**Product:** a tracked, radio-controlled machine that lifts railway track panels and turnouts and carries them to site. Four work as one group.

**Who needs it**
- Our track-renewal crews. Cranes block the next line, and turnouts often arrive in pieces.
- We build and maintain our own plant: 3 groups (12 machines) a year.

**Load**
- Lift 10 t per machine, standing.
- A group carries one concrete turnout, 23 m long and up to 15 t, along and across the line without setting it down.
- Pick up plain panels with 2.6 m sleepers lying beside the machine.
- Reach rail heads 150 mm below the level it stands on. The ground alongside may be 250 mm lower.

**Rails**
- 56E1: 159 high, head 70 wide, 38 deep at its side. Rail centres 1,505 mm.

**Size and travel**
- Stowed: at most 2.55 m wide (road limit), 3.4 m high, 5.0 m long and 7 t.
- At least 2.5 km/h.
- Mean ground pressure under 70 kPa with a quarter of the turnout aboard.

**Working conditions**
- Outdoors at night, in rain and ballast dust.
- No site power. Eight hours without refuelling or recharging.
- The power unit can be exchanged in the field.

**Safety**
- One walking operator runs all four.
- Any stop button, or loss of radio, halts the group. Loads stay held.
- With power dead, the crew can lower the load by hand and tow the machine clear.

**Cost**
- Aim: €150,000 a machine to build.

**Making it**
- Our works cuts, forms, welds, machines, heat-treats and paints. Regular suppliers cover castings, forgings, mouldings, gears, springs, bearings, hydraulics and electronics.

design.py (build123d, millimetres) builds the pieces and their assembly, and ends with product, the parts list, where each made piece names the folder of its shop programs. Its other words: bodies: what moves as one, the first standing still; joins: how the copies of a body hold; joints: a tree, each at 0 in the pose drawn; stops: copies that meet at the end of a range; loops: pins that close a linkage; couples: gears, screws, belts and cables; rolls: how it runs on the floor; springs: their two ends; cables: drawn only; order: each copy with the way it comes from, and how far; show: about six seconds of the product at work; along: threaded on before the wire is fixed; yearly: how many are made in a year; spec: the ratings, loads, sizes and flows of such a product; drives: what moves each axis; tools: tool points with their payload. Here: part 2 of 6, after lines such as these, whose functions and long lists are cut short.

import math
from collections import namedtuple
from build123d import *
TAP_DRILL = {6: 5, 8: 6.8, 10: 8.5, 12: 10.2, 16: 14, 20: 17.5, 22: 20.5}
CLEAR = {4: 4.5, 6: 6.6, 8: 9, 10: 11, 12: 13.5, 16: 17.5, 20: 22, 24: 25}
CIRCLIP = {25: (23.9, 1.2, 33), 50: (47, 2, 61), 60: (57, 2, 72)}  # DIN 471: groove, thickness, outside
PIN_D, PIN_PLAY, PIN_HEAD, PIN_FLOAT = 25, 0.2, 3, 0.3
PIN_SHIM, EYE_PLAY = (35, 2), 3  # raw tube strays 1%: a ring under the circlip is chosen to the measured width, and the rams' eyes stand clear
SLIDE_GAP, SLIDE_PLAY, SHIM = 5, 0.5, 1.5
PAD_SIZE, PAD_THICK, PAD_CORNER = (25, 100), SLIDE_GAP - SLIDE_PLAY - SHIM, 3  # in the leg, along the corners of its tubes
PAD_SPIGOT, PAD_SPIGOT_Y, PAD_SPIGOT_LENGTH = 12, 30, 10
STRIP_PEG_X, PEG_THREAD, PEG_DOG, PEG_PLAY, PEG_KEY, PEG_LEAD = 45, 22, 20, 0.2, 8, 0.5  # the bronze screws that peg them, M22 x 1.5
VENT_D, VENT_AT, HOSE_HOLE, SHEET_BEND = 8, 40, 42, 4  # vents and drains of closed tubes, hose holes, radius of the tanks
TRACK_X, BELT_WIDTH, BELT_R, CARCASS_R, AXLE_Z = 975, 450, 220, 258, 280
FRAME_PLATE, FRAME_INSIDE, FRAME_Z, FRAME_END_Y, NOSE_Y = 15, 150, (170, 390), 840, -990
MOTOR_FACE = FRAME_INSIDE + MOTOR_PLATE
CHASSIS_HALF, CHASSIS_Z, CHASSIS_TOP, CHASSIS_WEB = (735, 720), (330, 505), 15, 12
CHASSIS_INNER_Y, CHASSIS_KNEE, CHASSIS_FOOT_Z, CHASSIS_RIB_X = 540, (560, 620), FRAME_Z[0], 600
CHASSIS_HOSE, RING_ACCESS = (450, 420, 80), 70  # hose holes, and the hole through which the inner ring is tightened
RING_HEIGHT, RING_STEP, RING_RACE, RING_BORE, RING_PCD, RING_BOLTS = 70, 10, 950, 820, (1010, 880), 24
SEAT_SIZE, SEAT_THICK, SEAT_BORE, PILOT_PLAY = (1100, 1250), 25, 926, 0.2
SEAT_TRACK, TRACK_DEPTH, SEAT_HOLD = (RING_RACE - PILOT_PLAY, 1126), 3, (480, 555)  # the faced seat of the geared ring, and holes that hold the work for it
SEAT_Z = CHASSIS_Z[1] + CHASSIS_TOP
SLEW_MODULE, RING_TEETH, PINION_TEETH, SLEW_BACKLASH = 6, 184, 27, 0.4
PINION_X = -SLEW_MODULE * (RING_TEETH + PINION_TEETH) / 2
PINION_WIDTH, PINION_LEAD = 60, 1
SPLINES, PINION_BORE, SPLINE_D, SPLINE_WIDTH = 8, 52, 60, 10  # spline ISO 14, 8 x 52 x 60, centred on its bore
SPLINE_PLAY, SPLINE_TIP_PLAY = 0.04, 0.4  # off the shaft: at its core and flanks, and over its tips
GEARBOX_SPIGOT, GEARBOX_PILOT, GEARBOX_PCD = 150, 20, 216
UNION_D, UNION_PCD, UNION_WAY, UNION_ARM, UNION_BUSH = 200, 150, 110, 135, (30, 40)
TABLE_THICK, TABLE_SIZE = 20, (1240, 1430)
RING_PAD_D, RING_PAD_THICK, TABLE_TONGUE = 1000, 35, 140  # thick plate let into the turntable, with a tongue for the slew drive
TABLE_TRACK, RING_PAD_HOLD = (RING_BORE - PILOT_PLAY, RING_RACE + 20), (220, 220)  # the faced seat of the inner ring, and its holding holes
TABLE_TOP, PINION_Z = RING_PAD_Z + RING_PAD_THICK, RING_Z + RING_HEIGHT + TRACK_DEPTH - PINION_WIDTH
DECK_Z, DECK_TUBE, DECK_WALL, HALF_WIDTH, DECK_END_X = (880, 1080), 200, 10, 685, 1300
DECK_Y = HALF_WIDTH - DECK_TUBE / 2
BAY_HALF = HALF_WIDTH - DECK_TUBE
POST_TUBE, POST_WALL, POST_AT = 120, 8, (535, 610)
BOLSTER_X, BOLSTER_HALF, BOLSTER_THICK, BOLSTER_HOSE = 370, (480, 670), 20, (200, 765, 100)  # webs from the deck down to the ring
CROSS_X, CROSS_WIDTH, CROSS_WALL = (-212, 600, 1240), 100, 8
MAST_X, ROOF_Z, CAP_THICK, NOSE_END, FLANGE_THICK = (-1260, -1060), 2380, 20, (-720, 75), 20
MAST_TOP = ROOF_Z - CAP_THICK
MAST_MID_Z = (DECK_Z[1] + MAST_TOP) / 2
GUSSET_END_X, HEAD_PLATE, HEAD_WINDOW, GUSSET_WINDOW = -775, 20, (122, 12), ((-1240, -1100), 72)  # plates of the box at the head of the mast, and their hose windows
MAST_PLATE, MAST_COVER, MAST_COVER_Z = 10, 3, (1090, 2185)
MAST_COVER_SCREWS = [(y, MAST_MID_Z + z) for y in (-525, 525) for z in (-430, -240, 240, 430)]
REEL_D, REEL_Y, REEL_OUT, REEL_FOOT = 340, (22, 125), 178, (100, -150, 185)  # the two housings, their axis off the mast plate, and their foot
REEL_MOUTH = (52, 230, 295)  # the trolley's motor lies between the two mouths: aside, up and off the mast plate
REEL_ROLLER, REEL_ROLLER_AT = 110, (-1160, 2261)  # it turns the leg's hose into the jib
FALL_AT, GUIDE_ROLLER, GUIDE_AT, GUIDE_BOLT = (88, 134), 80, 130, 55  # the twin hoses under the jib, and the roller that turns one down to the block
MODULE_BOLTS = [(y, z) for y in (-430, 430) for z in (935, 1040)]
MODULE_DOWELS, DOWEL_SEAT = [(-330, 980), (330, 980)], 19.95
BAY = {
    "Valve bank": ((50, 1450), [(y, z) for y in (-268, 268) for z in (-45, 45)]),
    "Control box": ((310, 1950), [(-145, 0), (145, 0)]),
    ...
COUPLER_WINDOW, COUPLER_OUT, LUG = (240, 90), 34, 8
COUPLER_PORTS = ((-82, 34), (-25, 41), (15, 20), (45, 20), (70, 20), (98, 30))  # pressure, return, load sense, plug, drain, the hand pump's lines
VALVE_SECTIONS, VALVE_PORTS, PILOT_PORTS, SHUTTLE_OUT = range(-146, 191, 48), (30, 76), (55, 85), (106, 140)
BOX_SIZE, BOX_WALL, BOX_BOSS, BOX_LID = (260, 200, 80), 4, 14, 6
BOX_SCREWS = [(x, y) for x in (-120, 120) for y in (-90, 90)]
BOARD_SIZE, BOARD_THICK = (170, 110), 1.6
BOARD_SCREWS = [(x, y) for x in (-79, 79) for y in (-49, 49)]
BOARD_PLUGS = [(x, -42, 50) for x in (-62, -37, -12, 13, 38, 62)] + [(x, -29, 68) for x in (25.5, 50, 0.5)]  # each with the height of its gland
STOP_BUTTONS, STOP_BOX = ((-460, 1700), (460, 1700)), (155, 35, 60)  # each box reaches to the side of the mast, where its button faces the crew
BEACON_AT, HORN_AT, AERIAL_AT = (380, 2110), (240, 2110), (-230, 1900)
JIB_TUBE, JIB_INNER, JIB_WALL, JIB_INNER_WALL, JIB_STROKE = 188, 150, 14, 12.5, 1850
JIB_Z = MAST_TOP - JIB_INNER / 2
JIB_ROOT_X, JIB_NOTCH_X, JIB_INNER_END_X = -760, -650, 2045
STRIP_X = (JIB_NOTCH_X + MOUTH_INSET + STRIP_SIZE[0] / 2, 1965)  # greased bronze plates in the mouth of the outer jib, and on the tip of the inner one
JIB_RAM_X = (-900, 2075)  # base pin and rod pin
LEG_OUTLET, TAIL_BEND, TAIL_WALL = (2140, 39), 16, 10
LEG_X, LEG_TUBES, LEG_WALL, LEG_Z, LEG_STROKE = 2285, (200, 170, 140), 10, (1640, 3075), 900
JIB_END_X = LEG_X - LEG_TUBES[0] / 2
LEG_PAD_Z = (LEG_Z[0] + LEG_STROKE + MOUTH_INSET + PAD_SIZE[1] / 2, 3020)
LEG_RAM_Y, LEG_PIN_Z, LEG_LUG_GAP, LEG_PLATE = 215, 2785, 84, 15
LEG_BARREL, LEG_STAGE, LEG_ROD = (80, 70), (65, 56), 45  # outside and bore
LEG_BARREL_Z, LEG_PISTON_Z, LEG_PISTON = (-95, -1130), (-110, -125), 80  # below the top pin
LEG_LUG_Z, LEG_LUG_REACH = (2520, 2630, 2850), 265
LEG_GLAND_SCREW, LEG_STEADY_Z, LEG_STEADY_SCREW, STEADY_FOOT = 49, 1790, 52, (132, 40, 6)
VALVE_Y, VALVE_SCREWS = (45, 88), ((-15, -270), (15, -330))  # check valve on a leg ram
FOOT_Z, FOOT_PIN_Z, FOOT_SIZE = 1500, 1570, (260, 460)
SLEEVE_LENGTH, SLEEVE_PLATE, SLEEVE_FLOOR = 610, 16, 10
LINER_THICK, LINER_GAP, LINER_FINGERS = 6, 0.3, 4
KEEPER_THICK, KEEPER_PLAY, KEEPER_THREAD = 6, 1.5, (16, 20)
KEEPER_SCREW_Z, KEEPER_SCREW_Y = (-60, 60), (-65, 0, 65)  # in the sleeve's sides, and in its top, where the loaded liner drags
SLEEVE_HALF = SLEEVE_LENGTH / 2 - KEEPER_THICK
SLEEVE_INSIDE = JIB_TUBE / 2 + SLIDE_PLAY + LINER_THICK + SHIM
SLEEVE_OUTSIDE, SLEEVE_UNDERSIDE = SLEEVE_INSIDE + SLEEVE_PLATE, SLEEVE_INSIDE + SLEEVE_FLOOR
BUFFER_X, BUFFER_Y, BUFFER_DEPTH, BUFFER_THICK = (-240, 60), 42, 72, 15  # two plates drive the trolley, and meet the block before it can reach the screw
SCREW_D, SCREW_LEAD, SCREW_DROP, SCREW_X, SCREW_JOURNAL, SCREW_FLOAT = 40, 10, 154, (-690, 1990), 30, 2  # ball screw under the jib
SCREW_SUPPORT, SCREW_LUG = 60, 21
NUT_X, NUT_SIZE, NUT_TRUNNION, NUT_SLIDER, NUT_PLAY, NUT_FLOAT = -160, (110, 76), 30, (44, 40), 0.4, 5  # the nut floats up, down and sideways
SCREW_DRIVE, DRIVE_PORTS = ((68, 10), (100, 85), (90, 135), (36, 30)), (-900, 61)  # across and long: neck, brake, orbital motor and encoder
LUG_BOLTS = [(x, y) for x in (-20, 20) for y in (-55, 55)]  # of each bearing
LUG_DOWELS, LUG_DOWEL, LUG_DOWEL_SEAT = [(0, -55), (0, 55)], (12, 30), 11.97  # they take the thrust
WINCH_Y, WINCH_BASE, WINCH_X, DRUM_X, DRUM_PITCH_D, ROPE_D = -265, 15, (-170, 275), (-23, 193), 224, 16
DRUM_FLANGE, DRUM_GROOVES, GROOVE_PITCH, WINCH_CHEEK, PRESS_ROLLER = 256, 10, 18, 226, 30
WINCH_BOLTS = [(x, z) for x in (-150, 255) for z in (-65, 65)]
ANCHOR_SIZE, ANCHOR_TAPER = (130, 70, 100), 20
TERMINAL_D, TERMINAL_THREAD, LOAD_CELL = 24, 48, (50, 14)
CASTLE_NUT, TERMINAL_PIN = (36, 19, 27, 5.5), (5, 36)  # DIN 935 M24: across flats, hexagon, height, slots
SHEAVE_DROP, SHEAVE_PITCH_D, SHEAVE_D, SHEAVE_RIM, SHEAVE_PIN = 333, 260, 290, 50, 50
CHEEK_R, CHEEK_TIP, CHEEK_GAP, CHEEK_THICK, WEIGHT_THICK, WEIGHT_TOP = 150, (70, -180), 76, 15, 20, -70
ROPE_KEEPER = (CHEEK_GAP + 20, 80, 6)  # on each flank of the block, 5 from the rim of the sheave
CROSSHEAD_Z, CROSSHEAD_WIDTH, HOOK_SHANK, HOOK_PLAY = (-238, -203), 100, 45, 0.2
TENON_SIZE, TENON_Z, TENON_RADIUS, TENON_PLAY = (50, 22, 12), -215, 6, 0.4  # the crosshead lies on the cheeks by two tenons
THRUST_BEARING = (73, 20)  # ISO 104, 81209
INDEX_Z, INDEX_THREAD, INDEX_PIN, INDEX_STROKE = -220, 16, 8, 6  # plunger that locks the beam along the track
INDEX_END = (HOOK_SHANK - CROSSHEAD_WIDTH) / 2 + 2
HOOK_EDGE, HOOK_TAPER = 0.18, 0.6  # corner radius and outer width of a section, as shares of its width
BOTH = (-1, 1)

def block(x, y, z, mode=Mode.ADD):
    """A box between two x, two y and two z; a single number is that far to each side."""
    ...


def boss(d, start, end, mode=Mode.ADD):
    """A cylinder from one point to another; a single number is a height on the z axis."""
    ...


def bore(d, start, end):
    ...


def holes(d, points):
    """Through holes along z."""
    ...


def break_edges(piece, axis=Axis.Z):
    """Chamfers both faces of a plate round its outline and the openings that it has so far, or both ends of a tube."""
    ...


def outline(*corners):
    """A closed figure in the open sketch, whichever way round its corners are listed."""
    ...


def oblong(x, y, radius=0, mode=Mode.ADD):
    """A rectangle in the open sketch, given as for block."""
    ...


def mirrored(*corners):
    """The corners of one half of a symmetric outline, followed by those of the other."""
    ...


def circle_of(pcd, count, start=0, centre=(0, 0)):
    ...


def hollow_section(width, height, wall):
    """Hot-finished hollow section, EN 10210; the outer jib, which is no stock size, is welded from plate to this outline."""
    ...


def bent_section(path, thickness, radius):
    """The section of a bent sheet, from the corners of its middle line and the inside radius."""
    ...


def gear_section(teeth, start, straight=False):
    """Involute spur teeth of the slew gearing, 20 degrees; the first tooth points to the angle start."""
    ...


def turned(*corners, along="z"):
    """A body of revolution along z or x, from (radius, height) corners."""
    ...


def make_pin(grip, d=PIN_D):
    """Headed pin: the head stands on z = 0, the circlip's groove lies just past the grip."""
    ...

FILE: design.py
# ================================================================ chassis and slew
FRAME_X = TRACK_X - MOTOR_FACE
SOLE_THICK, SOLE_BEND, SOLE_INSET = 8, 20, 14
SOLE_WIDTH = CHASSIS_HALF[1] - CHASSIS_INNER_Y - 2 * CHASSIS_WEB
SOLE_PATH = mirrored((-FRAME_X, CHASSIS_FOOT_Z + SOLE_INSET), (-CHASSIS_KNEE[1] - 10, CHASSIS_FOOT_Z + SOLE_INSET), (-CHASSIS_KNEE[0] - 10, CHASSIS_Z[0] + SOLE_INSET))
OUTER_RING_HOLES, INNER_RING_HOLES = (circle_of(pcd, RING_BOLTS, 180 / RING_BOLTS) for pcd in RING_PCD)
UNION_FOOT_HOLES = circle_of(UNION_PCD, 3)
GEARBOX_HOLES = circle_of(GEARBOX_PCD, 4, 45)


def web_outline():
    outline(*mirrored((CHASSIS_KNEE[0], CHASSIS_Z[0]), (CHASSIS_KNEE[1], CHASSIS_FOOT_Z), (FRAME_X, CHASSIS_FOOT_Z), (FRAME_X, FRAME_Z[1]), (CHASSIS_HALF[0], CHASSIS_Z[1] - 35), (CHASSIS_HALF[0], CHASSIS_Z[1])))


def make_chassis_web():
    with BuildPart() as web:
        with BuildSketch():
            web_outline()
        extrude(amount=CHASSIS_WEB)
        break_edges(web)
    return web.part


def make_hose_web():
    """The two webs on the side of the travel drives."""
    with BuildPart() as web:
        with BuildSketch():
            web_outline()
        extrude(amount=CHASSIS_WEB)
        holes(CHASSIS_HOSE[2], [(side * CHASSIS_HOSE[0], CHASSIS_HOSE[1]) for side in BOTH])
        break_edges(web)
    return web.part


def make_chassis_sole():
    with BuildPart() as sole:
        extrude(bent_section(SOLE_PATH, SOLE_THICK, SOLE_BEND), SOLE_WIDTH, dir=(0, 0, 1))
    return sole.part


def make_chassis_rib():
    with BuildPart() as rib:
        with BuildSketch():
            oblong(CHASSIS_INNER_Y, (CHASSIS_Z[0] + 30, CHASSIS_Z[1]))
        extrude(amount=CHASSIS_WEB)
        break_edges(rib)
    return rib.part


def make_chassis_top():
    with BuildPart() as top:
        with BuildSketch():
            oblong(*CHASSIS_HALF)
        extrude(amount=CHASSIS_TOP)
        holes(UNION_WAY, [(0, 0)])
        holes(RING_ACCESS, [(0, RING_PCD[1] / 2)])
        break_edges(top)
        holes(CLEAR[20], OUTER_RING_HOLES)
        holes(CLEAR[12], UNION_FOOT_HOLES)
    return top.part


def ring_track(diameters, z):
    """A faced track, from the height z upward; its inner wall centres a ring of the slewing bearing."""
    with BuildSketch(Plane.XY.offset(z)) as track:
        Circle(diameters[1] / 2)
        Circle(diameters[0] / 2, mode=Mode.SUBTRACT)
    return track.sketch


def four_corners(x, y):
    return [(a * x, b * y) for a in BOTH for b in BOTH]


def make_ring_seat():
    """The track is faced in the welded chassis, flat within 0.15; it runs out at two edges, and so drains."""
    with BuildPart() as seat:
        with BuildSketch():
            RectangleRounded(*SEAT_SIZE, 20)
        extrude(amount=SEAT_THICK)
        break_edges(seat)
        extrude(ring_track(SEAT_TRACK, SEAT_THICK - TRACK_DEPTH), TRACK_DEPTH, dir=(0, 0, 1), mode=Mode.SUBTRACT)
        holes(SEAT_BORE, [(0, 0)])
        holes(CLEAR[20], OUTER_RING_HOLES)
        holes(CLEAR[6], four_corners(*SEAT_HOLD))
    return seat.part


def race(r, grow):
    """The ball track between the rings, as a ridge on the inner one."""
    return [(r, 28 - grow), (r + 14, 28 - grow), (r + 14, 52 + grow), (r, 52 + grow)]


def make_geared_ring():
    with BuildPart() as ring:
        extrude(gear_section(RING_TEETH, 0, straight=True), RING_HEIGHT, dir=(0, 0, 1))  # flanks within 0.15 of the involute
        add(turned((0, 0), (RING_RACE / 2, 0), *race(RING_RACE / 2, 0), (RING_RACE / 2, RING_HEIGHT), (0, RING_HEIGHT)), mode=Mode.SUBTRACT)
        for x, y in OUTER_RING_HOLES:
            bore(20, (x, y, 0), (x, y, 40))
    return ring.part


def make_inner_ring():
    r, top = RING_RACE / 2 - 0.05, RING_HEIGHT + RING_STEP
    with BuildPart() as ring:
        add(turned((RING_BORE / 2, RING_STEP), (r, RING_STEP), *race(r, -0.02), (r, top), (RING_BORE / 2, top)))
        holes(CLEAR[20], INNER_RING_HOLES)
    return ring.part


def make_slew_gearbox():
    pilot = GEARBOX_SPIGOT / 2 - 0.05
    with BuildPart() as gearbox:  # planetary stage, brake and orbital motor
        add(turned((0, -GEARBOX_PILOT), (pilot, -GEARBOX_PILOT), (pilot, 0), (126, 0), (126, 20), (85, 20), (85, 200), (72, 210), (72, 270), (50, 275), (50, 400), (0, 400)))
        block((40, 75), 40, (270, 380))  # ports and free-slew valve
        holes(CLEAR[16], GEARBOX_HOLES)
        bore(75.1, -GEARBOX_PILOT, 100)
        bore(110.1, 100, 140)
    return gearbox.part


def spline_section(play=0):
    """The spline between the slew drive's shaft and its pinion."""
    with BuildSketch() as section:
        with PolarLocations(PINION_BORE / 2, SPLINES):
            Rectangle(2 * (SPLINE_D - PINION_BORE), SPLINE_WIDTH - play)
        Circle((PINION_BORE - play) / 2)
        Circle(SPLINE_D / 2, mode=Mode.INTERSECT)
    return section.sketch


def make_slew_shaft():
    groove, clip, _ = CIRCLIP[SPLINE_D]
    r, top = (SPLINE_D - SPLINE_TIP_PLAY) / 2, TABLE_TOP - PINION_Z
    with BuildPart() as shaft:
        add(turned((0, -7), (r - 1, -7), (r, -6), (r, -clip - 0.15), (groove / 2, -clip - 0.15), (groove / 2, 0), (r, 0), (r, PINION_WIDTH), (37.5, PINION_WIDTH), (37.5, top + 100.1), (55, top + 100.1), (55, top + 139.9), (0, top + 139.9)))
        with BuildSketch():
            Circle(SPLINE_D)
            add(spline_section(SPLINE_PLAY), mode=Mode.SUBTRACT)
        extrude(amount=PINION_WIDTH, both=True, mode=Mode.SUBTRACT)
    return shaft.part


def make_slew_pinion():
    with BuildPart() as pinion:
        extrude(gear_section(PINION_TEETH, 180), PINION_WIDTH, dir=(0, 0, 1))
        r = PINION_BORE / 2
        add(turned((0, 0), (r, 0), (r, PINION_WIDTH - PINION_LEAD), (r + PINION_LEAD, PINION_WIDTH), (0, PINION_WIDTH)), mode=Mode.SUBTRACT)
        extrude(spline_section(), PINION_WIDTH, dir=(0, 0, 1), mode=Mode.SUBTRACT)
    return pinion.part


def make_union_spindle():
    with BuildPart() as spindle:
        add(turned((0, 0), (95, 0), (95, 40), (55, 40), (55, 280), (65, 280), (65, 300), (0, 300)))
        for x, y in UNION_FOOT_HOLES:
            bore(12, (x, y, 0), (x, y, 24))
    return spindle.part


def make_union_barrel():
    """It is carried by its spindle alone; an arm on a rubber bush takes it round with the turntable."""
    arm_z = TABLE_TOP - SEAT_Z + UNION_BUSH[1] / 2
    with BuildPart() as barrel:
        with BuildSketch(Plane.XY.offset(arm_z)):
            with Locations(((UNION_ARM + 85) / 2, 0)):
                SlotCenterToCenter(UNION_ARM - 85, UNION_BUSH[0] + 20)
        extrude(amount=8, both=True)
        add(turned((55.05, 45), (85, 45), (85, 320), (30, 320), (30, 380), (0, 380), (0, 300.1), (65.05, 300.1), (65.05, 279.9), (55.05, 279.9)))
        holes(UNION_BUSH[0], [(UNION_ARM, 0)])
    return barrel.part


def make_union_bush():
    with BuildPart() as bush:
        boss(UNION_BUSH[0], 0, UNION_BUSH[1])
        holes(12.5, [(0, 0)])
    return bush.part


# ================================================================ deck and mast
DECK_START_X = MAST_X[0] + FLANGE_THICK
MAST_MID_X = sum(MAST_X) / 2
BAY_X, HEAD_Z = MAST_X[0] + MAST_PLATE, MAST_TOP - JIB_INNER


def ring_pad_outline():
    with BuildSketch() as pad:
        Circle(RING_PAD_D / 2)
        with Locations((PINION_X, 0)):
            Circle(TABLE_TONGUE)
        oblong((PINION_X, 0), TABLE_TONGUE)
    return pad.sketch


def make_turntable():
    with BuildPart() as table:
        with BuildSketch():
            RectangleRounded(*TABLE_SIZE, 20)
            add(ring_pad_outline(), mode=Mode.SUBTRACT)
        extrude(amount=TABLE_THICK)
        break_edges(table)
    return table.part


def make_ring_pad():
    """The track for the inner ring and the bore for the slew drive are milled in one set-up of the welded frame."""
    with BuildPart() as pad:
        extrude(ring_pad_outline(), RING_PAD_THICK, dir=(0, 0, 1))
        holes(UNION_D, [(0, 0)])
        break_edges(pad)
        extrude(ring_track(TABLE_TRACK, 0), TRACK_DEPTH, dir=(0, 0, 1), mode=Mode.SUBTRACT)
        holes(CLEAR[6], four_corners(*RING_PAD_HOLD))
        holes(12, [(UNION_ARM, 0)])
        holes(20, INNER_RING_HOLES)
        holes(GEARBOX_SPIGOT, [(PINION_X, 0)])
        holes(16, [(PINION_X + x, y) for x, y in GEARBOX_HOLES])
    return pad.part


def make_deck_post():
    with BuildPart() as post:
        extrude(hollow_section(POST_TUBE, POST_TUBE, POST_WALL), DECK_Z[0] - TABLE_TOP)
        bore(VENT_D, (0, 0, VENT_AT), (POST_TUBE, 0, VENT_AT))  # vent
    return post.part


def make_bolster_web():
    y, z, d = BOLSTER_HOSE
    with BuildPart() as web:
        with BuildSketch():
            outline(*mirrored((BOLSTER_HALF[0], TABLE_TOP), (BOLSTER_HALF[1], DECK_Z[0] - 30), (BOLSTER_HALF[1], DECK_Z[0])))
        extrude(amount=BOLSTER_THICK)
        holes(d, [(side * y, z) for side in BOTH])
        break_edges(web)
    return web.part


def make_deck_beam():
    with BuildPart() as beam:
        extrude(Plane.YZ * hollow_section(DECK_TUBE, DECK_TUBE, DECK_WALL), DECK_END_X - DECK_START_X)
        break_edges(beam, Axis.X)
        bore(VENT_D, (VENT_AT, 0, 0), (VENT_AT, 0, -DECK_TUBE))  # drain
    return beam.part


def make_cross_member():
    with BuildPart() as member:
        extrude(Plane.XZ * hollow_section(CROSS_WIDTH, DECK_TUBE, CROSS_WALL), BAY_HALF, both=True)
        break_edges(member, Axis.Y)
        bore(VENT_D, 0, -DECK_TUBE)  # drain
    return member.part


def make_deck_cap():
    with BuildPart() as cap:
        with BuildSketch():
            RectangleRounded(DECK_TUBE - DECK_WALL, DECK_TUBE - DECK_WALL, DECK_WALL)
        extrude(amount=8)
    return cap.part


def make_module_flange():
    with BuildPart() as flange:
        with BuildSketch():
            oblong(HALF_WIDTH, DECK_Z)
            with Locations(MODULE_DOWELS[1]):
                SlotOverall(24, 20.5, mode=Mode.SUBTRACT)
        extrude(amount=FLANGE_THICK)
        holes(20.5, MODULE_DOWELS[:1])
        break_edges(flange)
        holes(CLEAR[20], MODULE_BOLTS)
    return flange.part


def make_mast_post():
    """One piece for both sides: the right one is the left one upside down."""
    with BuildPart() as post:
        extrude(hollow_section(DECK_TUBE, DECK_TUBE, DECK_WALL), MAST_TOP - MAST_MID_Z, both=True)
        break_edges(post)
        for y, z in MAST_COVER_SCREWS[:4]:
            bore(6, (0, y + DECK_Y, z - MAST_MID_Z), (DECK_TUBE, y + DECK_Y, z - MAST_MID_Z))
    return post.part


def make_head_plate():
    """With cap, gusset and mast plate it makes the box that carries the jib's root over to the posts."""
    with BuildPart() as plate:
        with BuildSketch():
            oblong(BAY_HALF, (HEAD_Z, MAST_TOP))
            with Locations((0, JIB_Z)):
                RectangleRounded(HEAD_WINDOW[0], *HEAD_WINDOW, mode=Mode.SUBTRACT)
        extrude(amount=HEAD_PLATE)
        break_edges(plate)
    return plate.part


def make_mast_cap():
    with BuildPart() as cap:
        with BuildSketch():
            outline((MAST_X[0], -HALF_WIDTH), (MAST_X[1], -HALF_WIDTH), (NOSE_END[0], -NOSE_END[1]), NOSE_END, (MAST_X[1], HALF_WIDTH), (MAST_X[0], HALF_WIDTH))
        extrude(amount=CAP_THICK)
        break_edges(cap)
    return cap.part


def make_jib_gusset():
    with BuildPart() as gusset:
        with BuildSketch():
            outline((BAY_X, -BAY_HALF), (MAST_X[1], -BAY_HALF), (GUSSET_END_X, -NOSE_END[1]), (GUSSET_END_X, NOSE_END[1]), (MAST_X[1], BAY_HALF), (BAY_X, BAY_HALF))
            oblong(*GUSSET_WINDOW, 2, Mode.SUBTRACT)
        extrude(amount=HEAD_PLATE)
        break_edges(gusset)
    return gusset.part


def coupler_window():
    (y, z), _ = BAY["Multi-coupler"]
    with Locations((y, z)):
        RectangleRounded(*COUPLER_WINDOW, 10, mode=Mode.SUBTRACT)


def make_mast_plate():
    with BuildPart() as plate:
        with BuildSketch():
            oblong(BAY_HALF + 0.8, (DECK_Z[1], MAST_TOP))
            coupler_window()
        extrude(amount=MAST_PLATE)
        holes(8, [(y + dy, z + dz) for (y, z), screws in BAY.values() for dy, dz in screws])
    return plate.part


def make_mast_cover():
    with BuildPart() as cover:
        with BuildSketch():
            oblong(BAY_HALF + 60, MAST_COVER_Z, 10)
            oblong(REEL_Y[1] + 5, (BAY["Hose reel"][0][1] - REEL_D / 2 - 5, ROOF_Z), 10, Mode.SUBTRACT)
        extrude(amount=MAST_COVER)
        break_edges(cover)
        holes(CLEAR[6], MAST_COVER_SCREWS)
        holes(22.5, [*STOP_BUTTONS, BEACON_AT, HORN_AT, AERIAL_AT])
    return cover.part


def seats(stations, along):
    """The middle of a square tube at each station along x or z, with the four ways out to its walls; those in y come first."""
    ways = ((0, 1, 0), (0, -1, 0), *(((0, 0, 1), (0, 0, -1)) if along == "x" else ((1, 0, 0), (-1, 0, 0))))
    return [(Vector(p, 0, 0) if along == "x" else Vector(0, 0, p), Vector(way)) for way in ways for p in stations]


MOUTH_PEGS, TIP_PEGS = (seats([x + side * STRIP_PEG_X for side in BOTH], "x") for x in STRIP_X)


def leg_pads(size, along=(0,)):
    """Two pads at each of two heights on each face of a leg's tube, at the edges of its flat, so that they bear next to the side walls; or points along these pads."""
    aside = size / 2 - 1.5 * LEG_WALL - PAD_SIZE[0] / 2
    return [(middle + way.cross(Vector(0, 0, side * aside)), way) for middle, way in seats([z + dz for z in LEG_PAD_Z for dz in along], "z") for side in BOTH]


def seat_holes(d, size, places):
    for middle, way in places:
        bore(d, tuple(middle), tuple(middle + way * size))


def make_inner_jib():
    with BuildPart() as jib:
        extrude(Plane.YZ.offset(MAST_X[1]) * hollow_section(JIB_INNER, JIB_INNER, JIB_INNER_WALL), JIB_INNER_END_X - MAST_X[1])
        seat_holes(PEG_THREAD, JIB_INNER, TIP_PEGS)
        bore(PIN_D, (JIB_RAM_X[0], -JIB_INNER, 0), (JIB_RAM_X[0], JIB_INNER, 0))
    return jib.part


# ---------------------------------------------------------------- units in the mast bay
def lugs(unit, width):
    """The mounting feet of a unit in the mast bay."""
    screws = BAY[unit][1]
    for y in {y for _, y in screws}:
        block(max(x for x, _ in screws) + 12, (y - width / 2, y + width / 2), (0, LUG))
    holes(CLEAR[8], screws)


def make_valve_bank():
    with BuildPart() as bank:
        lugs("Valve bank", 30)
        block((-250, -170), 70, (0, 120))  # inlet with relief and dump valve
        block((214, 250), 65, (0, 110))  # pilot supply, two-speed valve and drain gallery
        block((-170, 70), (12, 62), SHUTTLE_OUT)  # shuttle valves, by which the hand pump's oil passes the spools
        for x in VALVE_SECTIONS:
            block((x - 24, x + 24), 62, (0, 106))
            block((x - 22, x + 22), (-180, -62), (10, 100))  # CAN actuator
            for z in VALVE_PORTS:
                boss(28, (x, 62, z), (x, 85, z))
    return bank.part

def make_control_box():
    x, y, z = BOX_SIZE
    with BuildPart() as box:
        lugs("Control box", 40)
        with BuildSketch():
            RectangleRounded(x, y, 10)
        extrude(amount=z)
        block(x / 2 - BOX_WALL, y / 2 - BOX_WALL, (BOX_WALL, z), Mode.SUBTRACT)
        for points, top in ((BOX_SCREWS, z), (BOARD_SCREWS, BOX_BOSS + BOX_WALL)):
            for px, py in points:
                boss(14 if top == z else 9, (px, py, BOX_WALL), (px, py, top))
                bore(4, (px, py, top), (px, py, top - 12))
        for px, _, pz in BOARD_PLUGS:  # cable glands
            boss(19, (px, -y / 2, pz), (px, -y / 2 - 20, pz))
            bore(9, (px, -y / 2 + BOX_WALL, pz), (px, -y / 2 - 20, pz))
    return box.part


def make_control_box_lid():
    with BuildPart() as lid:
        with BuildSketch():
            RectangleRounded(*BOX_SIZE[:2], 10)
        extrude(amount=BOX_LID)
        holes(CLEAR[4], BOX_SCREWS)
    return lid.part


def make_control_board():
    with BuildPart() as board:
        with BuildSketch():
            Rectangle(*BOARD_SIZE)
        extrude(amount=BOARD_THICK)
        holes(4.3, BOARD_SCREWS)
    return board.part


def make_radio_receiver():
    with BuildPart() as receiver:
        lugs("Radio receiver", 30)
        block(60, 75, (0, 55))
        for x in (-20, 20):  # bus, stop contacts
            boss(16, (x, -75, 28), (x, -92, 28))
    return receiver.part


def make_inclinometer():
    with BuildPart() as sensor:
        lugs("Inclinometer", 30)
        block(30, 30, (0, 36))
        boss(14, (0, 30, 20), (0, 45, 20))
    return sensor.part


def make_pressure_filter():
    with BuildPart() as unit:
        lugs("Pressure filter", 30)
        block(46, (20, 100), (0, 96))
        boss(84, (0, 20, 50), (0, -170, 50))
    return unit.part


def make_multi_coupler():
    with BuildPart() as coupler:
        lugs("Multi-coupler", 60)
        block(COUPLER_WINDOW[0] / 2 - 5, 40, (-MAST_PLATE, 56))
        for x, d in COUPLER_PORTS:
            boss(d, (x, -40, COUPLER_OUT), (x, -60, COUPLER_OUT))
    return coupler.part


def make_hose_reel():
    """Four spring drums in two housings; a roller on its arm leads the leg's twin hose into the jib."""
    (inner, outer), (depth, bottom, top) = REEL_Y, REEL_FOOT
    y, z = REEL_ROLLER_AT[1] - BAY["Hose reel"][0][1], REEL_ROLLER_AT[0] - BAY_X
    with BuildPart() as reel:
        lugs("Hose reel", 30)
        for side in BOTH:
            boss(REEL_D, (side * inner, 0, REEL_OUT), (side * outer, 0, REEL_OUT))
            block((side * inner, side * outer), (bottom, top), (LUG, depth))  # swivels and slip rings
            block((side * REEL_MOUTH[0], side * outer), (0, REEL_MOUTH[1]), (REEL_OUT, REEL_MOUTH[2]))
        block((-70, -62), (top, y + 15), (z - 15, z + 15))
        boss(REEL_ROLLER, (-inner - 2, y, z), (-62, y, z))
    return reel.part


def panel_stem():
    """The M22 stem of a panel device."""
    boss(22, 0, -14)


def make_stop_button():
    """In its box; the mushroom faces +x."""
    reach, half, height = STOP_BOX
    with BuildPart() as button:
        block((-half, reach), half, (0, height))
        fillet(button.edges().filter_by(Axis.Z), 6)
        with Locations((reach, 0, height / 2)):
            add(turned((0, 0), (15, 0), (15, 18), (20, 20), (20, 30), (14, 35), (0, 35), along="x"))
        panel_stem()
    return button.part


def make_beacon():
    with BuildPart() as beacon:
        add(turned((0, 0), (50, 0), (50, 20), (44, 24), (40, 85), (25, 100), (0, 104)))
        panel_stem()
    return beacon.part


def make_horn():
    with BuildPart() as horn:
        add(turned((0, 0), (40, 0), (46, 10), (46, 30), (0, 34)))
        panel_stem()
    return horn.part


def make_aerial():
    with BuildPart() as aerial:
        add(turned((0, 0), (24, 0), (24, 14), (8, 24), (6, 80), (0, 82)))
        panel_stem()
    return aerial.part


# ================================================================ jib and leg
SUPPORT_X = (SCREW_X[0] - SCREW_SUPPORT / 2, SCREW_X[1] + SCREW_SUPPORT / 2)
TAIL_BOLTS, END_BOLTS = ([(middle + x, y) for x, y in LUG_BOLTS] for middle in SUPPORT_X)
TAIL_DOWELS, END_DOWELS = ([(middle + x, y) for x, y in LUG_DOWELS] for middle in SUPPORT_X)
LUG_HALF = LUG_BOLTS[-1][1] + 15
TAIL_PATH = mirrored(((TAIL_WALL - JIB_TUBE) / 2, 0), ((TAIL_WALL - JIB_TUBE) / 2, (TAIL_WALL - JIB_TUBE) / 2))  # flush with the outside of the jib
RAM_SPAN = JIB_RAM_X[1] - JIB_RAM_X[0]
RAM_GLAND = RAM_SPAN - 175  # end of the bore
RAM_PISTON = (RAM_GLAND - JIB_STROKE - 85, RAM_GLAND - JIB_STROKE)
LUG_GRIP, FOOT_GRIP = LEG_LUG_GAP + 2 * LEG_PLATE, LEG_TUBES[2] + 2 * LEG_PLATE
LEG_GLAND_Z = [z - LEG_PISTON - LEG_STROKE for z in LEG_PISTON_Z]


def make_outer_jib():
    with BuildPart() as jib:
        extrude(Plane.YZ.offset(JIB_NOTCH_X) * hollow_section(JIB_TUBE, JIB_TUBE, JIB_WALL), JIB_END_X - JIB_NOTCH_X)
        break_edges(jib, Axis.X)
        bore(PIN_D, (JIB_RAM_X[1], 0, -JIB_TUBE), (JIB_RAM_X[1], 0, JIB_TUBE))
        seat_holes(PEG_THREAD, JIB_TUBE, MOUTH_PEGS)
        for d, points in ((10, END_BOLTS), (LUG_DOWEL_SEAT, END_DOWELS)):
            for x, y in points:
                bore(d, (x, y, 0), (x, y, -JIB_TUBE))
        bore(HOSE_HOLE, (LEG_OUTLET[0], 0, LEG_OUTLET[1]), (LEG_OUTLET[0], JIB_TUBE, LEG_OUTLET[1]))
    return jib.part


def make_jib_tail():
    """The lower half of the jib's root, which passes under the mast cap; z runs along the jib."""
    with BuildPart() as tail:  # a folded channel welded to the tube instead of a notch in it
        extrude(bent_section(TAIL_PATH, TAIL_WALL, TAIL_BEND), JIB_NOTCH_X - JIB_ROOT_X, dir=(0, 0, 1))
        for d, points in ((10, TAIL_BOLTS), (LUG_DOWEL_SEAT, TAIL_DOWELS)):
            for x, y in points:
                bore(d, (y, 0, x - JIB_ROOT_X), (y, -JIB_TUBE, x - JIB_ROOT_X))
    return tail.part


def make_jib_ram_barrel():
    room, end = JIB_INNER / 2 - JIB_INNER_WALL - EYE_PLAY, RAM_GLAND + 50
    with BuildPart() as barrel:
        boss(50, (0, -room, 0), (0, room, 0))
        block((-90, 0), 25, 22)  # load-holding valve
        boss(44, (0, 0, 0), (45, 0, 0))
        boss(73, (45, 0, 0), (end, 0, 0))
        block((end - 50, end - 20), 12, room)  # steady shoes
        block((end - 50, end - 20), room, 12)
        bore(PIN_D, (0, -room, 0), (0, room, 0))
        bore(63, (65, 0, 0), (RAM_PISTON[0] - 20, 0, 0))  # the distance tube holds the encoder
        bore(63, (RAM_PISTON[0], 0, 0), (RAM_GLAND, 0, 0))
        bore(40.1, (RAM_GLAND, 0, 0), (end, 0, 0))
    return barrel.part


def make_jib_ram_rod():
    room = JIB_TUBE / 2 - JIB_WALL - EYE_PLAY
    with BuildPart() as rod:
        boss(62.9, (RAM_PISTON[0], 0, 0), (RAM_PISTON[1], 0, 0))
        boss(40, (RAM_PISTON[1], 0, 0), (RAM_SPAN, 0, 0))
        boss(50, (RAM_SPAN, 0, -room), (RAM_SPAN, 0, room))
        holes(PIN_D, [(RAM_SPAN, 0)])
    return rod.part


def make_jib_base_pin():
    return make_pin(JIB_INNER + PIN_SHIM[1])


def make_jib_rod_pin():
    return make_pin(JIB_TUBE + PIN_SHIM[1])


def make_leg_top_pin():
    return make_pin(LUG_GRIP + PIN_SHIM[1])


def make_foot_pin():
    return make_pin(FOOT_GRIP + PIN_SHIM[1])


def screw_support(side):
    """A bearing housing under the jib. Its thrust bearing only pulls the screw, so the sag of the jib can't stretch it."""
    x, top = SUPPORT_X[side > 0], SCREW_DROP - JIB_TUBE / 2
    block((x - SCREW_SUPPORT / 2, x + SCREW_SUPPORT / 2), 34, (-34, top))
    block((x - SCREW_SUPPORT / 2, x + SCREW_SUPPORT / 2), LUG_HALF, (top - SCREW_LUG, top))
    holes(CLEAR[10], [(x + dx, y) for dx, y in LUG_BOLTS])
    holes(LUG_DOWEL[0], [(x + dx, y) for dx, y in LUG_DOWELS])
    bore(SCREW_JOURNAL + 0.1, (x - side * SCREW_SUPPORT / 2, 0, 0), (x, 0, 0))
    bore(50, (x, 0, 0), (x + side * 24, 0, 0))


def make_screw_end_bearing():
    with BuildPart() as bearing:
        screw_support(1)
    return bearing.part


def make_trolley_motor():
    """It lies in line with the screw, under the nose of the mast."""
    x = SCREW_X[0] - SCREW_SUPPORT
    with BuildPart() as motor:
        screw_support(-1)
        for d, length in SCREW_DRIVE:
            boss(d, (x, 0, 0), (x - length, 0, 0))
            x -= length
        block((DRIVE_PORTS[0], DRIVE_PORTS[0] + 40), (0, DRIVE_PORTS[1] + 7), 22)
    return motor.part


def make_lead_screw():
    with BuildPart() as screw:
        boss(SCREW_D, (SCREW_X[0] + 3 * SCREW_FLOAT, 0, 0), (SCREW_X[1] - 3 * SCREW_FLOAT, 0, 0))
        for side, x in zip(BOTH, SUPPORT_X):
            boss(SCREW_JOURNAL, (x - side * SCREW_SUPPORT, 0, 0), (x + side * SCREW_FLOAT, 0, 0))
            boss(48, (x + side * SCREW_FLOAT, 0, 0), (x + side * (SCREW_FLOAT + 16), 0, 0))
    return screw.part


def make_lead_nut():
    """Its trunnions take only the thrust: it rocks on them, and goes with the screw when the trolley sinks or sways."""
    (length, d), reach = NUT_SIZE, BUFFER_Y + BUFFER_THICK
    with BuildPart() as nut:
        boss(d, (-length / 2, 0, 0), (length / 2, 0, 0))
        boss(NUT_TRUNNION, (0, -reach, 0), (0, reach, 0))
        bore(SCREW_D + 0.1, (-length, 0, 0), (length, 0, 0))
    return nut.part


def make_nut_slider():
    with BuildPart() as slider:  # a circlip, not drawn, keeps it on its trunnion
        add(flat(*NUT_SLIDER, BUFFER_THICK))
        holes(NUT_TRUNNION + 0.1, [(0, 0)])
    return slider.part


def make_leg_tube(stage, bottom):
    size = LEG_TUBES[stage]
    with BuildPart() as tube:
        extrude(Plane.XY.offset(bottom) * hollow_section(size, size, LEG_WALL), LEG_Z[1] - bottom)
        break_edges(tube)
        if stage:
            seat_holes(PAD_SPIGOT, size, leg_pads(size, (-PAD_SPIGOT_Y, PAD_SPIGOT_Y)))
        else:
            for side in BOTH:
                bore(8, (side * LEG_STEADY_SCREW, -size, LEG_STEADY_Z), (side * LEG_STEADY_SCREW, size, LEG_STEADY_Z))
    return tube.part


def make_outer_leg():
    return make_leg_tube(0, LEG_Z[0])


def make_middle_leg():
    return make_leg_tube(1, LEG_Z[0])


def make_inner_leg():
    return make_leg_tube(2, FOOT_Z + LEG_PLATE)


def make_leg_lug():
    """The four holes are drilled in the welded leg, from its axis, so the rams stand as far apart as the holes of the foot."""
    face = LEG_TUBES[0] / 2
    with BuildPart() as lug:
        with BuildSketch() as shape:
            outline((face, LEG_LUG_Z[0]), (LEG_LUG_REACH, LEG_LUG_Z[1] + 30), (LEG_LUG_REACH, LEG_LUG_Z[2]), (face, LEG_LUG_Z[2]))
            fillet(shape.vertices().group_by(Axis.X)[-1], 40)
        extrude(amount=LEG_PLATE)
        break_edges(lug)
        holes(PIN_D, [(LEG_RAM_Y, LEG_PIN_Z)])
    return lug.part


def make_leg_collar():
    with BuildPart() as collar:
        with BuildSketch():
            RectangleRounded(LEG_TUBES[0], LEG_TUBES[0], 15)
            oblong(70, LEG_RAM_Y + 30, 10)
            RectangleRounded(LEG_TUBES[2] + 10, LEG_TUBES[2] + 10, 5, mode=Mode.SUBTRACT)
            with Locations(*((0, side * (LEG_RAM_Y + 40)) for side in BOTH)):
                SlotCenterToCenter(80, LEG_ROD + 4, rotation=90, mode=Mode.SUBTRACT)
        extrude(amount=LEG_PLATE)
        break_edges(collar)
        holes(8, [(x * LEG_GLAND_SCREW, y * LEG_RAM_Y) for x in BOTH for y in BOTH])
    return collar.part


def make_foot_sole():
    with BuildPart() as sole:
        with BuildSketch():
            RectangleRounded(*FOOT_SIZE, 30)
        extrude(amount=LEG_PLATE)
        break_edges(sole)
        holes(20, [(0, 0)])  # drain
    return sole.part


def make_foot_cheek():
    r = FOOT_PIN_Z - FOOT_Z - LEG_PLATE
    with BuildPart() as cheek:
        with BuildSketch() as shape:
            oblong(LEG_RAM_Y + r, (-r, r - 5))
            fillet(shape.vertices(), r - 10)
        extrude(amount=LEG_PLATE)
        break_edges(cheek)
        holes(PIN_D + 0.1, [(side * LEG_RAM_Y, 0) for side in BOTH])
    return cheek.part


def make_leg_ram_barrel():
    with BuildPart() as barrel:
        half = LEG_LUG_GAP / 2 - 1
        boss(70, (-half, 0, 0), (half, 0, 0))
        block(half, 24, (LEG_BARREL_Z[0], 0))
        boss(LEG_BARREL[0], *LEG_BARREL_Z)
        steady, face = LEG_STEADY_Z - LEG_PIN_Z, LEG_TUBES[0] / 2 + SHIM - LEG_RAM_Y
        width, height, thickness = STEADY_FOOT
        block(20, (face, 0), (steady - height / 2, steady + height / 2))
        block(width / 2, (face, face + thickness), (steady - height / 2, steady + height / 2))
        for side in BOTH:
            bore(CLEAR[8], (side * LEG_STEADY_SCREW, face, steady), (side * LEG_STEADY_SCREW, face + thickness, steady))
        bore(PIN_D, (-half, 0, 0), (half, 0, 0))
        block(22, (0, VALVE_Y[0]), (-370, -230))  # valve pad
        bore(LEG_BARREL[1], LEG_PISTON_Z[0], LEG_GLAND_Z[0])
        bore(LEG_STAGE[0] + 0.1, LEG_GLAND_Z[0], LEG_BARREL_Z[1])
        for x, z in VALVE_SCREWS:
            bore(6, (x, VALVE_Y[0], z), (x, VALVE_Y[0] - 9, z))
    return barrel.part


def make_steady_shim():
    """It is chosen to the gap that the pinned ram leaves."""
    with BuildPart() as shim:
        add(flat(*STEADY_FOOT[:2], SHIM))
        holes(CLEAR[8], [(side * LEG_STEADY_SCREW, 0) for side in BOTH])
    return shim.part


def make_leg_ram_valve():
    with BuildPart() as valve:
        block(32, VALVE_Y, (-385, -215))
        boss(16, (0, 63, -420), (0, 63, -180))
        for z in (-240, -355):
            boss(18, (-80, 63, z), (80, 63, z))
        boss(12, (0, 53, -385), (0, 53, LEG_GLAND_Z[0]))  # rigid pipe to the rod side
        boss(18, (0, LEG_BARREL[0] / 2, LEG_GLAND_Z[0]), (0, 61, LEG_GLAND_Z[0]))
        for x, z in VALVE_SCREWS:
            bore(CLEAR[6], (x, VALVE_Y[0], z), (x, VALVE_Y[1], z))
    return valve.part


def make_leg_ram_stage():
    seat = LEG_Z[0] - LEG_PIN_Z
    with BuildPart() as stage:
        boss(LEG_BARREL[1] - 0.1, LEG_PISTON_Z[0], LEG_PISTON_Z[0] - LEG_PISTON)
        boss(LEG_STAGE[0], LEG_PISTON_Z[0], seat)
        block(LEG_GLAND_SCREW + 12, LEG_STAGE[0] / 2 + 1, (seat, seat + LUG))
        for side in BOTH:
            bore(CLEAR[8], (side * LEG_GLAND_SCREW, 0, seat), (side * LEG_GLAND_SCREW, 0, seat + LUG))
        bore(LEG_STAGE[1], LEG_PISTON_Z[1], LEG_GLAND_Z[1])
        bore(LEG_ROD + 0.1, LEG_GLAND_Z[1], seat)
    return stage.part


def make_leg_ram_rod():
    eye, half = FOOT_PIN_Z - LEG_PIN_Z, LEG_TUBES[2] / 2 - EYE_PLAY
    with BuildPart() as rod:
        boss(LEG_STAGE[1] - 0.1, LEG_PISTON_Z[1], LEG_PISTON_Z[1] - LEG_PISTON)
        boss(LEG_ROD, LEG_PISTON_Z[1], eye)
        boss(56, (-half, 0, eye), (half, 0, eye))
        bore(PIN_D, (-half, 0, eye), (half, 0, eye))
    return rod.part


# ================================================================ trolley and hook block
LINER_HALF, SHIM_WIDTH = SLEEVE_HALF - LINER_GAP, 2 * SLEEVE_INSIDE - SHIM - LINER_GAP
SLEEVE_MIDDLE = SLEEVE_INSIDE + SLEEVE_PLATE / 2
KEEPER_SCREWS = [(side * SLEEVE_MIDDLE, z) for side in BOTH for z in KEEPER_SCREW_Z] + [(y, SLEEVE_MIDDLE) for y in KEEPER_SCREW_Y]
GUIDE_BOLTS = [(GUIDE_AT + side * GUIDE_BOLT, FALL_AT[0]) for side in BOTH]
TERMINAL_PIN_Z = ANCHOR_SIZE[2] / 2 + LOAD_CELL[1] + (CASTLE_NUT[1] + CASTLE_NUT[2]) / 2
BLOCK_GRIP, HOOK_NUT_Z = CHEEK_GAP + 2 * CHEEK_THICK, CROSSHEAD_Z[1] + THRUST_BEARING[1]
FLANK_LEAN = math.degrees(math.asin((CHEEK_R - CHEEK_TIP[0]) / -CHEEK_TIP[1]))


def flat(length, width, thickness):
    with BuildPart() as plate:
        with BuildSketch():
            Rectangle(length, width)
        extrude(amount=thickness)
    return plate.part


def keeper_threads(across):
    """In both ends of a plate of the sleeve."""
    for end, y in ((end, y) for end in BOTH for y in across):
        for d, depth in zip((8, TAP_DRILL[8]), KEEPER_THREAD):
            bore(d, (end * SLEEVE_HALF, y, SLEEVE_PLATE / 2), (end * (SLEEVE_HALF - depth), y, SLEEVE_PLATE / 2))


def make_trolley_top():
    with BuildPart() as plate:
        add(flat(2 * SLEEVE_HALF, 2 * SLEEVE_OUTSIDE, SLEEVE_PLATE))
        break_edges(plate)
        keeper_threads(KEEPER_SCREW_Y)
    return plate.part


def make_trolley_anchor_side():
    with BuildPart() as plate:
        add(flat(2 * SLEEVE_HALF, 2 * SLEEVE_INSIDE, SLEEVE_PLATE))
        break_edges(plate)
        keeper_threads(KEEPER_SCREW_Z)
    return plate.part


def make_trolley_winch_side():
    with BuildPart() as plate:
        add(make_trolley_anchor_side())
        holes(16, WINCH_BOLTS)
    return plate.part


def make_trolley_bottom():
    with BuildPart() as plate:
        add(flat(2 * SLEEVE_HALF, 2 * SLEEVE_OUTSIDE, SLEEVE_FLOOR))
        break_edges(plate)
        holes(8, GUIDE_BOLTS)
    return plate.part


def make_trolley_liner():
    """Four greased liners make a box by their fingers; with a keeper off it slides out along the jib."""
    edge, finger = SLEEVE_INSIDE - SHIM - LINER_GAP, 2 * LINER_HALF / LINER_FINGERS
    with BuildPart() as liner:
        with BuildSketch():
            oblong(LINER_HALF, edge)
            for k in range(LINER_FINGERS):
                start, side = k * finger - LINER_HALF, BOTH[k % 2]
                oblong((start - LINER_GAP, start + finger + LINER_GAP), (side * (edge - LINER_THICK), side * SLEEVE_INSIDE), mode=Mode.SUBTRACT)
        extrude(amount=LINER_THICK)
    return liner.part


def make_liner_shim():
    return flat(2 * LINER_HALF, SHIM_WIDTH, SHIM)


def make_liner_keeper():
    with BuildPart() as keeper:
        with BuildSketch():
            oblong(SLEEVE_OUTSIDE, (-SLEEVE_UNDERSIDE, SLEEVE_OUTSIDE))
            RectangleRounded(JIB_TUBE + 2 * KEEPER_PLAY, JIB_TUBE + 2 * KEEPER_PLAY, JIB_WALL, mode=Mode.SUBTRACT)
        extrude(amount=KEEPER_THICK)
        holes(CLEAR[8], KEEPER_SCREWS)
    return keeper.part


def make_block_stop():
    """A slider of the ball nut runs up and down in its slot."""
    half = (NUT_SLIDER[0] + NUT_PLAY) / 2
    with BuildPart() as stop:
        with BuildSketch():
            oblong(BUFFER_X, (-SLEEVE_UNDERSIDE - BUFFER_DEPTH, -SLEEVE_UNDERSIDE))
            oblong((NUT_X - half, NUT_X + half), (-SHEAVE_DROP, NUT_SLIDER[1] / 2 + NUT_FLOAT - SCREW_DROP), 2, Mode.SUBTRACT)
        extrude(amount=BUFFER_THICK)
    return stop.part


def make_hose_guide():
    """About its place under the trolley's floor."""
    z = SLEEVE_UNDERSIDE - FALL_AT[1] - 6.5 - GUIDE_ROLLER / 2
    with BuildPart() as guide:
        block(GUIDE_BOLT + 13, 26, (-LUG, 0))
        holes(CLEAR[8], [(side * GUIDE_BOLT, 0) for side in BOTH])
        for side in BOTH:
            block(15, (side * 21, side * 26), (z - 15, 0))
        boss(GUIDE_ROLLER, (0, -21, z), (0, 21, z))
    return guide.part


def make_rope_anchor():
    length, reach, height = ANCHOR_SIZE
    with BuildPart() as anchor:
        with BuildSketch():
            outline(*mirrored((length / 2, -reach / 2), (length / 2 - reach * math.tan(math.radians(ANCHOR_TAPER)), reach / 2)))
        extrude(amount=height / 2, both=True)
        holes(CLEAR[TERMINAL_D], [(0, 0)])
    return anchor.part


def make_rope_terminal():
    half, r = ANCHOR_SIZE[2] / 2, TERMINAL_D / 2
    with BuildPart() as terminal:
        add(turned((0, half + TERMINAL_THREAD), (r, half + TERMINAL_THREAD), (r, -half), (16, -half), (16, -half - 40), (10, -half - 55), (0, -half - 55)))
        bore(TERMINAL_PIN[0], (-TERMINAL_D, 0, TERMINAL_PIN_Z), (TERMINAL_D, 0, TERMINAL_PIN_Z))
    return terminal.part


def make_load_cell():
    with BuildPart() as cell:
        boss(LOAD_CELL[0], 0, LOAD_CELL[1])
        holes(TERMINAL_D + 0.5, [(0, 0)])
    return cell.part


def make_winch_frame():
    wall, roller = -SLEEVE_OUTSIDE - WINCH_Y, -(DRUM_PITCH_D + ROPE_D + PRESS_ROLLER) / 2 - 1
    with BuildPart() as frame:
        block(WINCH_X, (wall - WINCH_BASE, wall), 85)
        for x0, x1 in ((DRUM_X[0] - 102, DRUM_X[0] - 0.5), (DRUM_X[1] + 0.5, DRUM_X[1] + 37)):  # gear and brake housing, motor cheek
            boss(WINCH_CHEEK, (x0, 0, 0), (x1, 0, 0))
            block((x0, x1), (0, wall), WINCH_CHEEK / 2)
        for side, x in zip(BOTH, DRUM_X):  # the pressure roller keeps a slack rope in its grooves
            block((x + side * 0.5, x + side * 10), 12, (roller - 10, 0))
        boss(10, (DRUM_X[0] - 5, 0, roller), (DRUM_X[1] + 5, 0, roller))
        boss(PRESS_ROLLER, (DRUM_X[0] + 12, 0, roller), (DRUM_X[1] - 12, 0, roller))
        block((70, 140), (wall - WINCH_BASE, wall), (-SLEEVE_OUTSIDE, 0))
        block((70, 140), (wall - WINCH_BASE, wall + 48), (-150, -SLEEVE_OUTSIDE))  # manifold
        bore(60.1, (DRUM_X[0] - 60, 0, 0), (DRUM_X[1] + 37, 0, 0))
        for x, z in WINCH_BOLTS:
            bore(CLEAR[16], (x, wall, z), (x, wall - WINCH_BASE, z))
    return frame.part


def make_winch_drum():
    """It holds the hoist's whole rope and three dead turns in one layer."""
    (x0, x1), core, rim = DRUM_X, DRUM_PITCH_D / 2 - 3, DRUM_FLANGE / 2
    with BuildPart() as drum:
        add(turned((0, x0 - 55), (30, x0 - 55), (30, x0), (rim, x0), (rim, x0 + 10), (core, x0 + 10), (core, x1 - 10), (rim, x1 - 10), (rim, x1), (30, x1), (30, x1 + 36), (0, x1 + 36), along="x"))
        with BuildSketch():  # the groove is a helix
            with Locations(*((k * GROOVE_PITCH, DRUM_PITCH_D / 2) for k in range(DRUM_GROOVES))):
                Circle(ROPE_D / 2 + 0.5)
        revolve(axis=Axis.X, mode=Mode.SUBTRACT)
    return drum.part


def make_winch_motor():
    x = DRUM_X[1] + 37
    with BuildPart() as motor:
        add(turned((0, x), (48, x), (48, x + 14), (40, x + 16), (40, x + 75), (22, x + 80), (22, x + 105), (0, x + 105), along="x"))
        block((x + 25, x + 70), (-62, 0), 28)
    return motor.part


def teardrop():
    """The outline of the block: a circle round the sheave, drawn down to a small one at the hook."""
    (r, z), lean = CHEEK_TIP, math.radians(FLANK_LEAN)
    with BuildSketch() as shape:
        Circle(CHEEK_R)
        with Locations((0, z)):
            Circle(r)
        outline(*mirrored((r * math.cos(lean), z - r * math.sin(lean)), (CHEEK_R * math.cos(lean), -CHEEK_R * math.sin(lean))))
    return shape.sketch


def make_block_cheek():
    width, height, _ = TENON_SIZE
    with BuildPart() as cheek:
        with BuildSketch():
            add(teardrop())
        extrude(amount=CHEEK_THICK)
        break_edges(cheek)
        with BuildSketch():
            with Locations((0, TENON_Z + TENON_PLAY / 2)):  # the tenon lies on the sill of this window, and is plug-welded in it
                RectangleRounded(width + TENON_PLAY, height + TENON_PLAY, TENON_RADIUS)
        extrude(amount=CHEEK_THICK, mode=Mode.SUBTRACT)
        holes(SHEAVE_PIN + 0.1, [(0, 0)])
    return cheek.part


def make_rope_keeper():
    return flat(*ROPE_KEEPER)


def make_cheek_weight():
    with BuildPart() as weight:
        with BuildSketch():
            add(teardrop())
            oblong(CHEEK_R, (WEIGHT_TOP, CHEEK_R), mode=Mode.SUBTRACT)
        extrude(amount=WEIGHT_THICK)
    return weight.part


def make_crosshead():
    width, height, length = TENON_SIZE
    with BuildPart() as crosshead:
        block(CHEEK_GAP / 2, CROSSHEAD_WIDTH / 2, CROSSHEAD_Z)
        with BuildSketch(Plane.YZ):
            with Locations((0, TENON_Z)):
                RectangleRounded(width, height, TENON_RADIUS)
        extrude(amount=CHEEK_GAP / 2 + length, both=True)
        bore(HOOK_SHANK + HOOK_PLAY, *CROSSHEAD_Z)
        bore(INDEX_THREAD, (0, 0, INDEX_Z), (0, CROSSHEAD_WIDTH, INDEX_Z))
    return crosshead.part


def make_thrust_bearing():
    with BuildPart() as bearing:  # its rollers and washers are drawn as one
        boss(THRUST_BEARING[0], 0, THRUST_BEARING[1])
        holes(HOOK_SHANK + HOOK_PLAY, [(0, 0)])
    return bearing.part


def make_index_body():
    """About the face of the crosshead; z points outward."""
    with BuildPart() as body:
        with BuildSketch():
            RegularPolygon(9.5, 6, major_radius=False)
        extrude(amount=24)
        boss(INDEX_THREAD, INDEX_END, 0)
        holes(INDEX_PIN + 0.1, [(0, 0)])
        bore(12.1, 4, 12 + INDEX_STROKE)
    return body.part


def make_index_pin():
    with BuildPart() as pin:  # drawn in its rest, out of the shank
        boss(INDEX_PIN, (HOOK_SHANK - CROSSHEAD_WIDTH) / 2 + 0.5, 40)
        boss(12, 4 + INDEX_STROKE, 12 + INDEX_STROKE)
        boss(25, 25 + INDEX_STROKE, 46)
    return pin.part


def make_sheave():
    r, root, hub = SHEAVE_D / 2, (SHEAVE_PITCH_D - ROPE_D) / 2 - 0.5, CHEEK_GAP / 2 - 0.5
    with BuildPart() as sheave:
        add(turned(*((y, x) for x, y in mirrored((hub, SHEAVE_PIN / 2), (hub, 50), (8, 50), (8, root - 10), (SHEAVE_RIM / 2, root - 10), (SHEAVE_RIM / 2, r), (SHEAVE_RIM / 2 - 5, r), (7, root))), along="x"))
    return sheave.part


def make_sheave_pin():
    return make_pin(BLOCK_GRIP, SHEAVE_PIN)


def forged_section(width, depth):
    """A rounded trapezium; its wide side, on the x axis, faces the seat."""
    r = HOOK_EDGE * width
    with BuildSketch() as section:
        outline(*mirrored((width / 2 - r, r), (HOOK_TAPER * width / 2 - r, depth - r)))
        offset(amount=r)
    return section.sketch
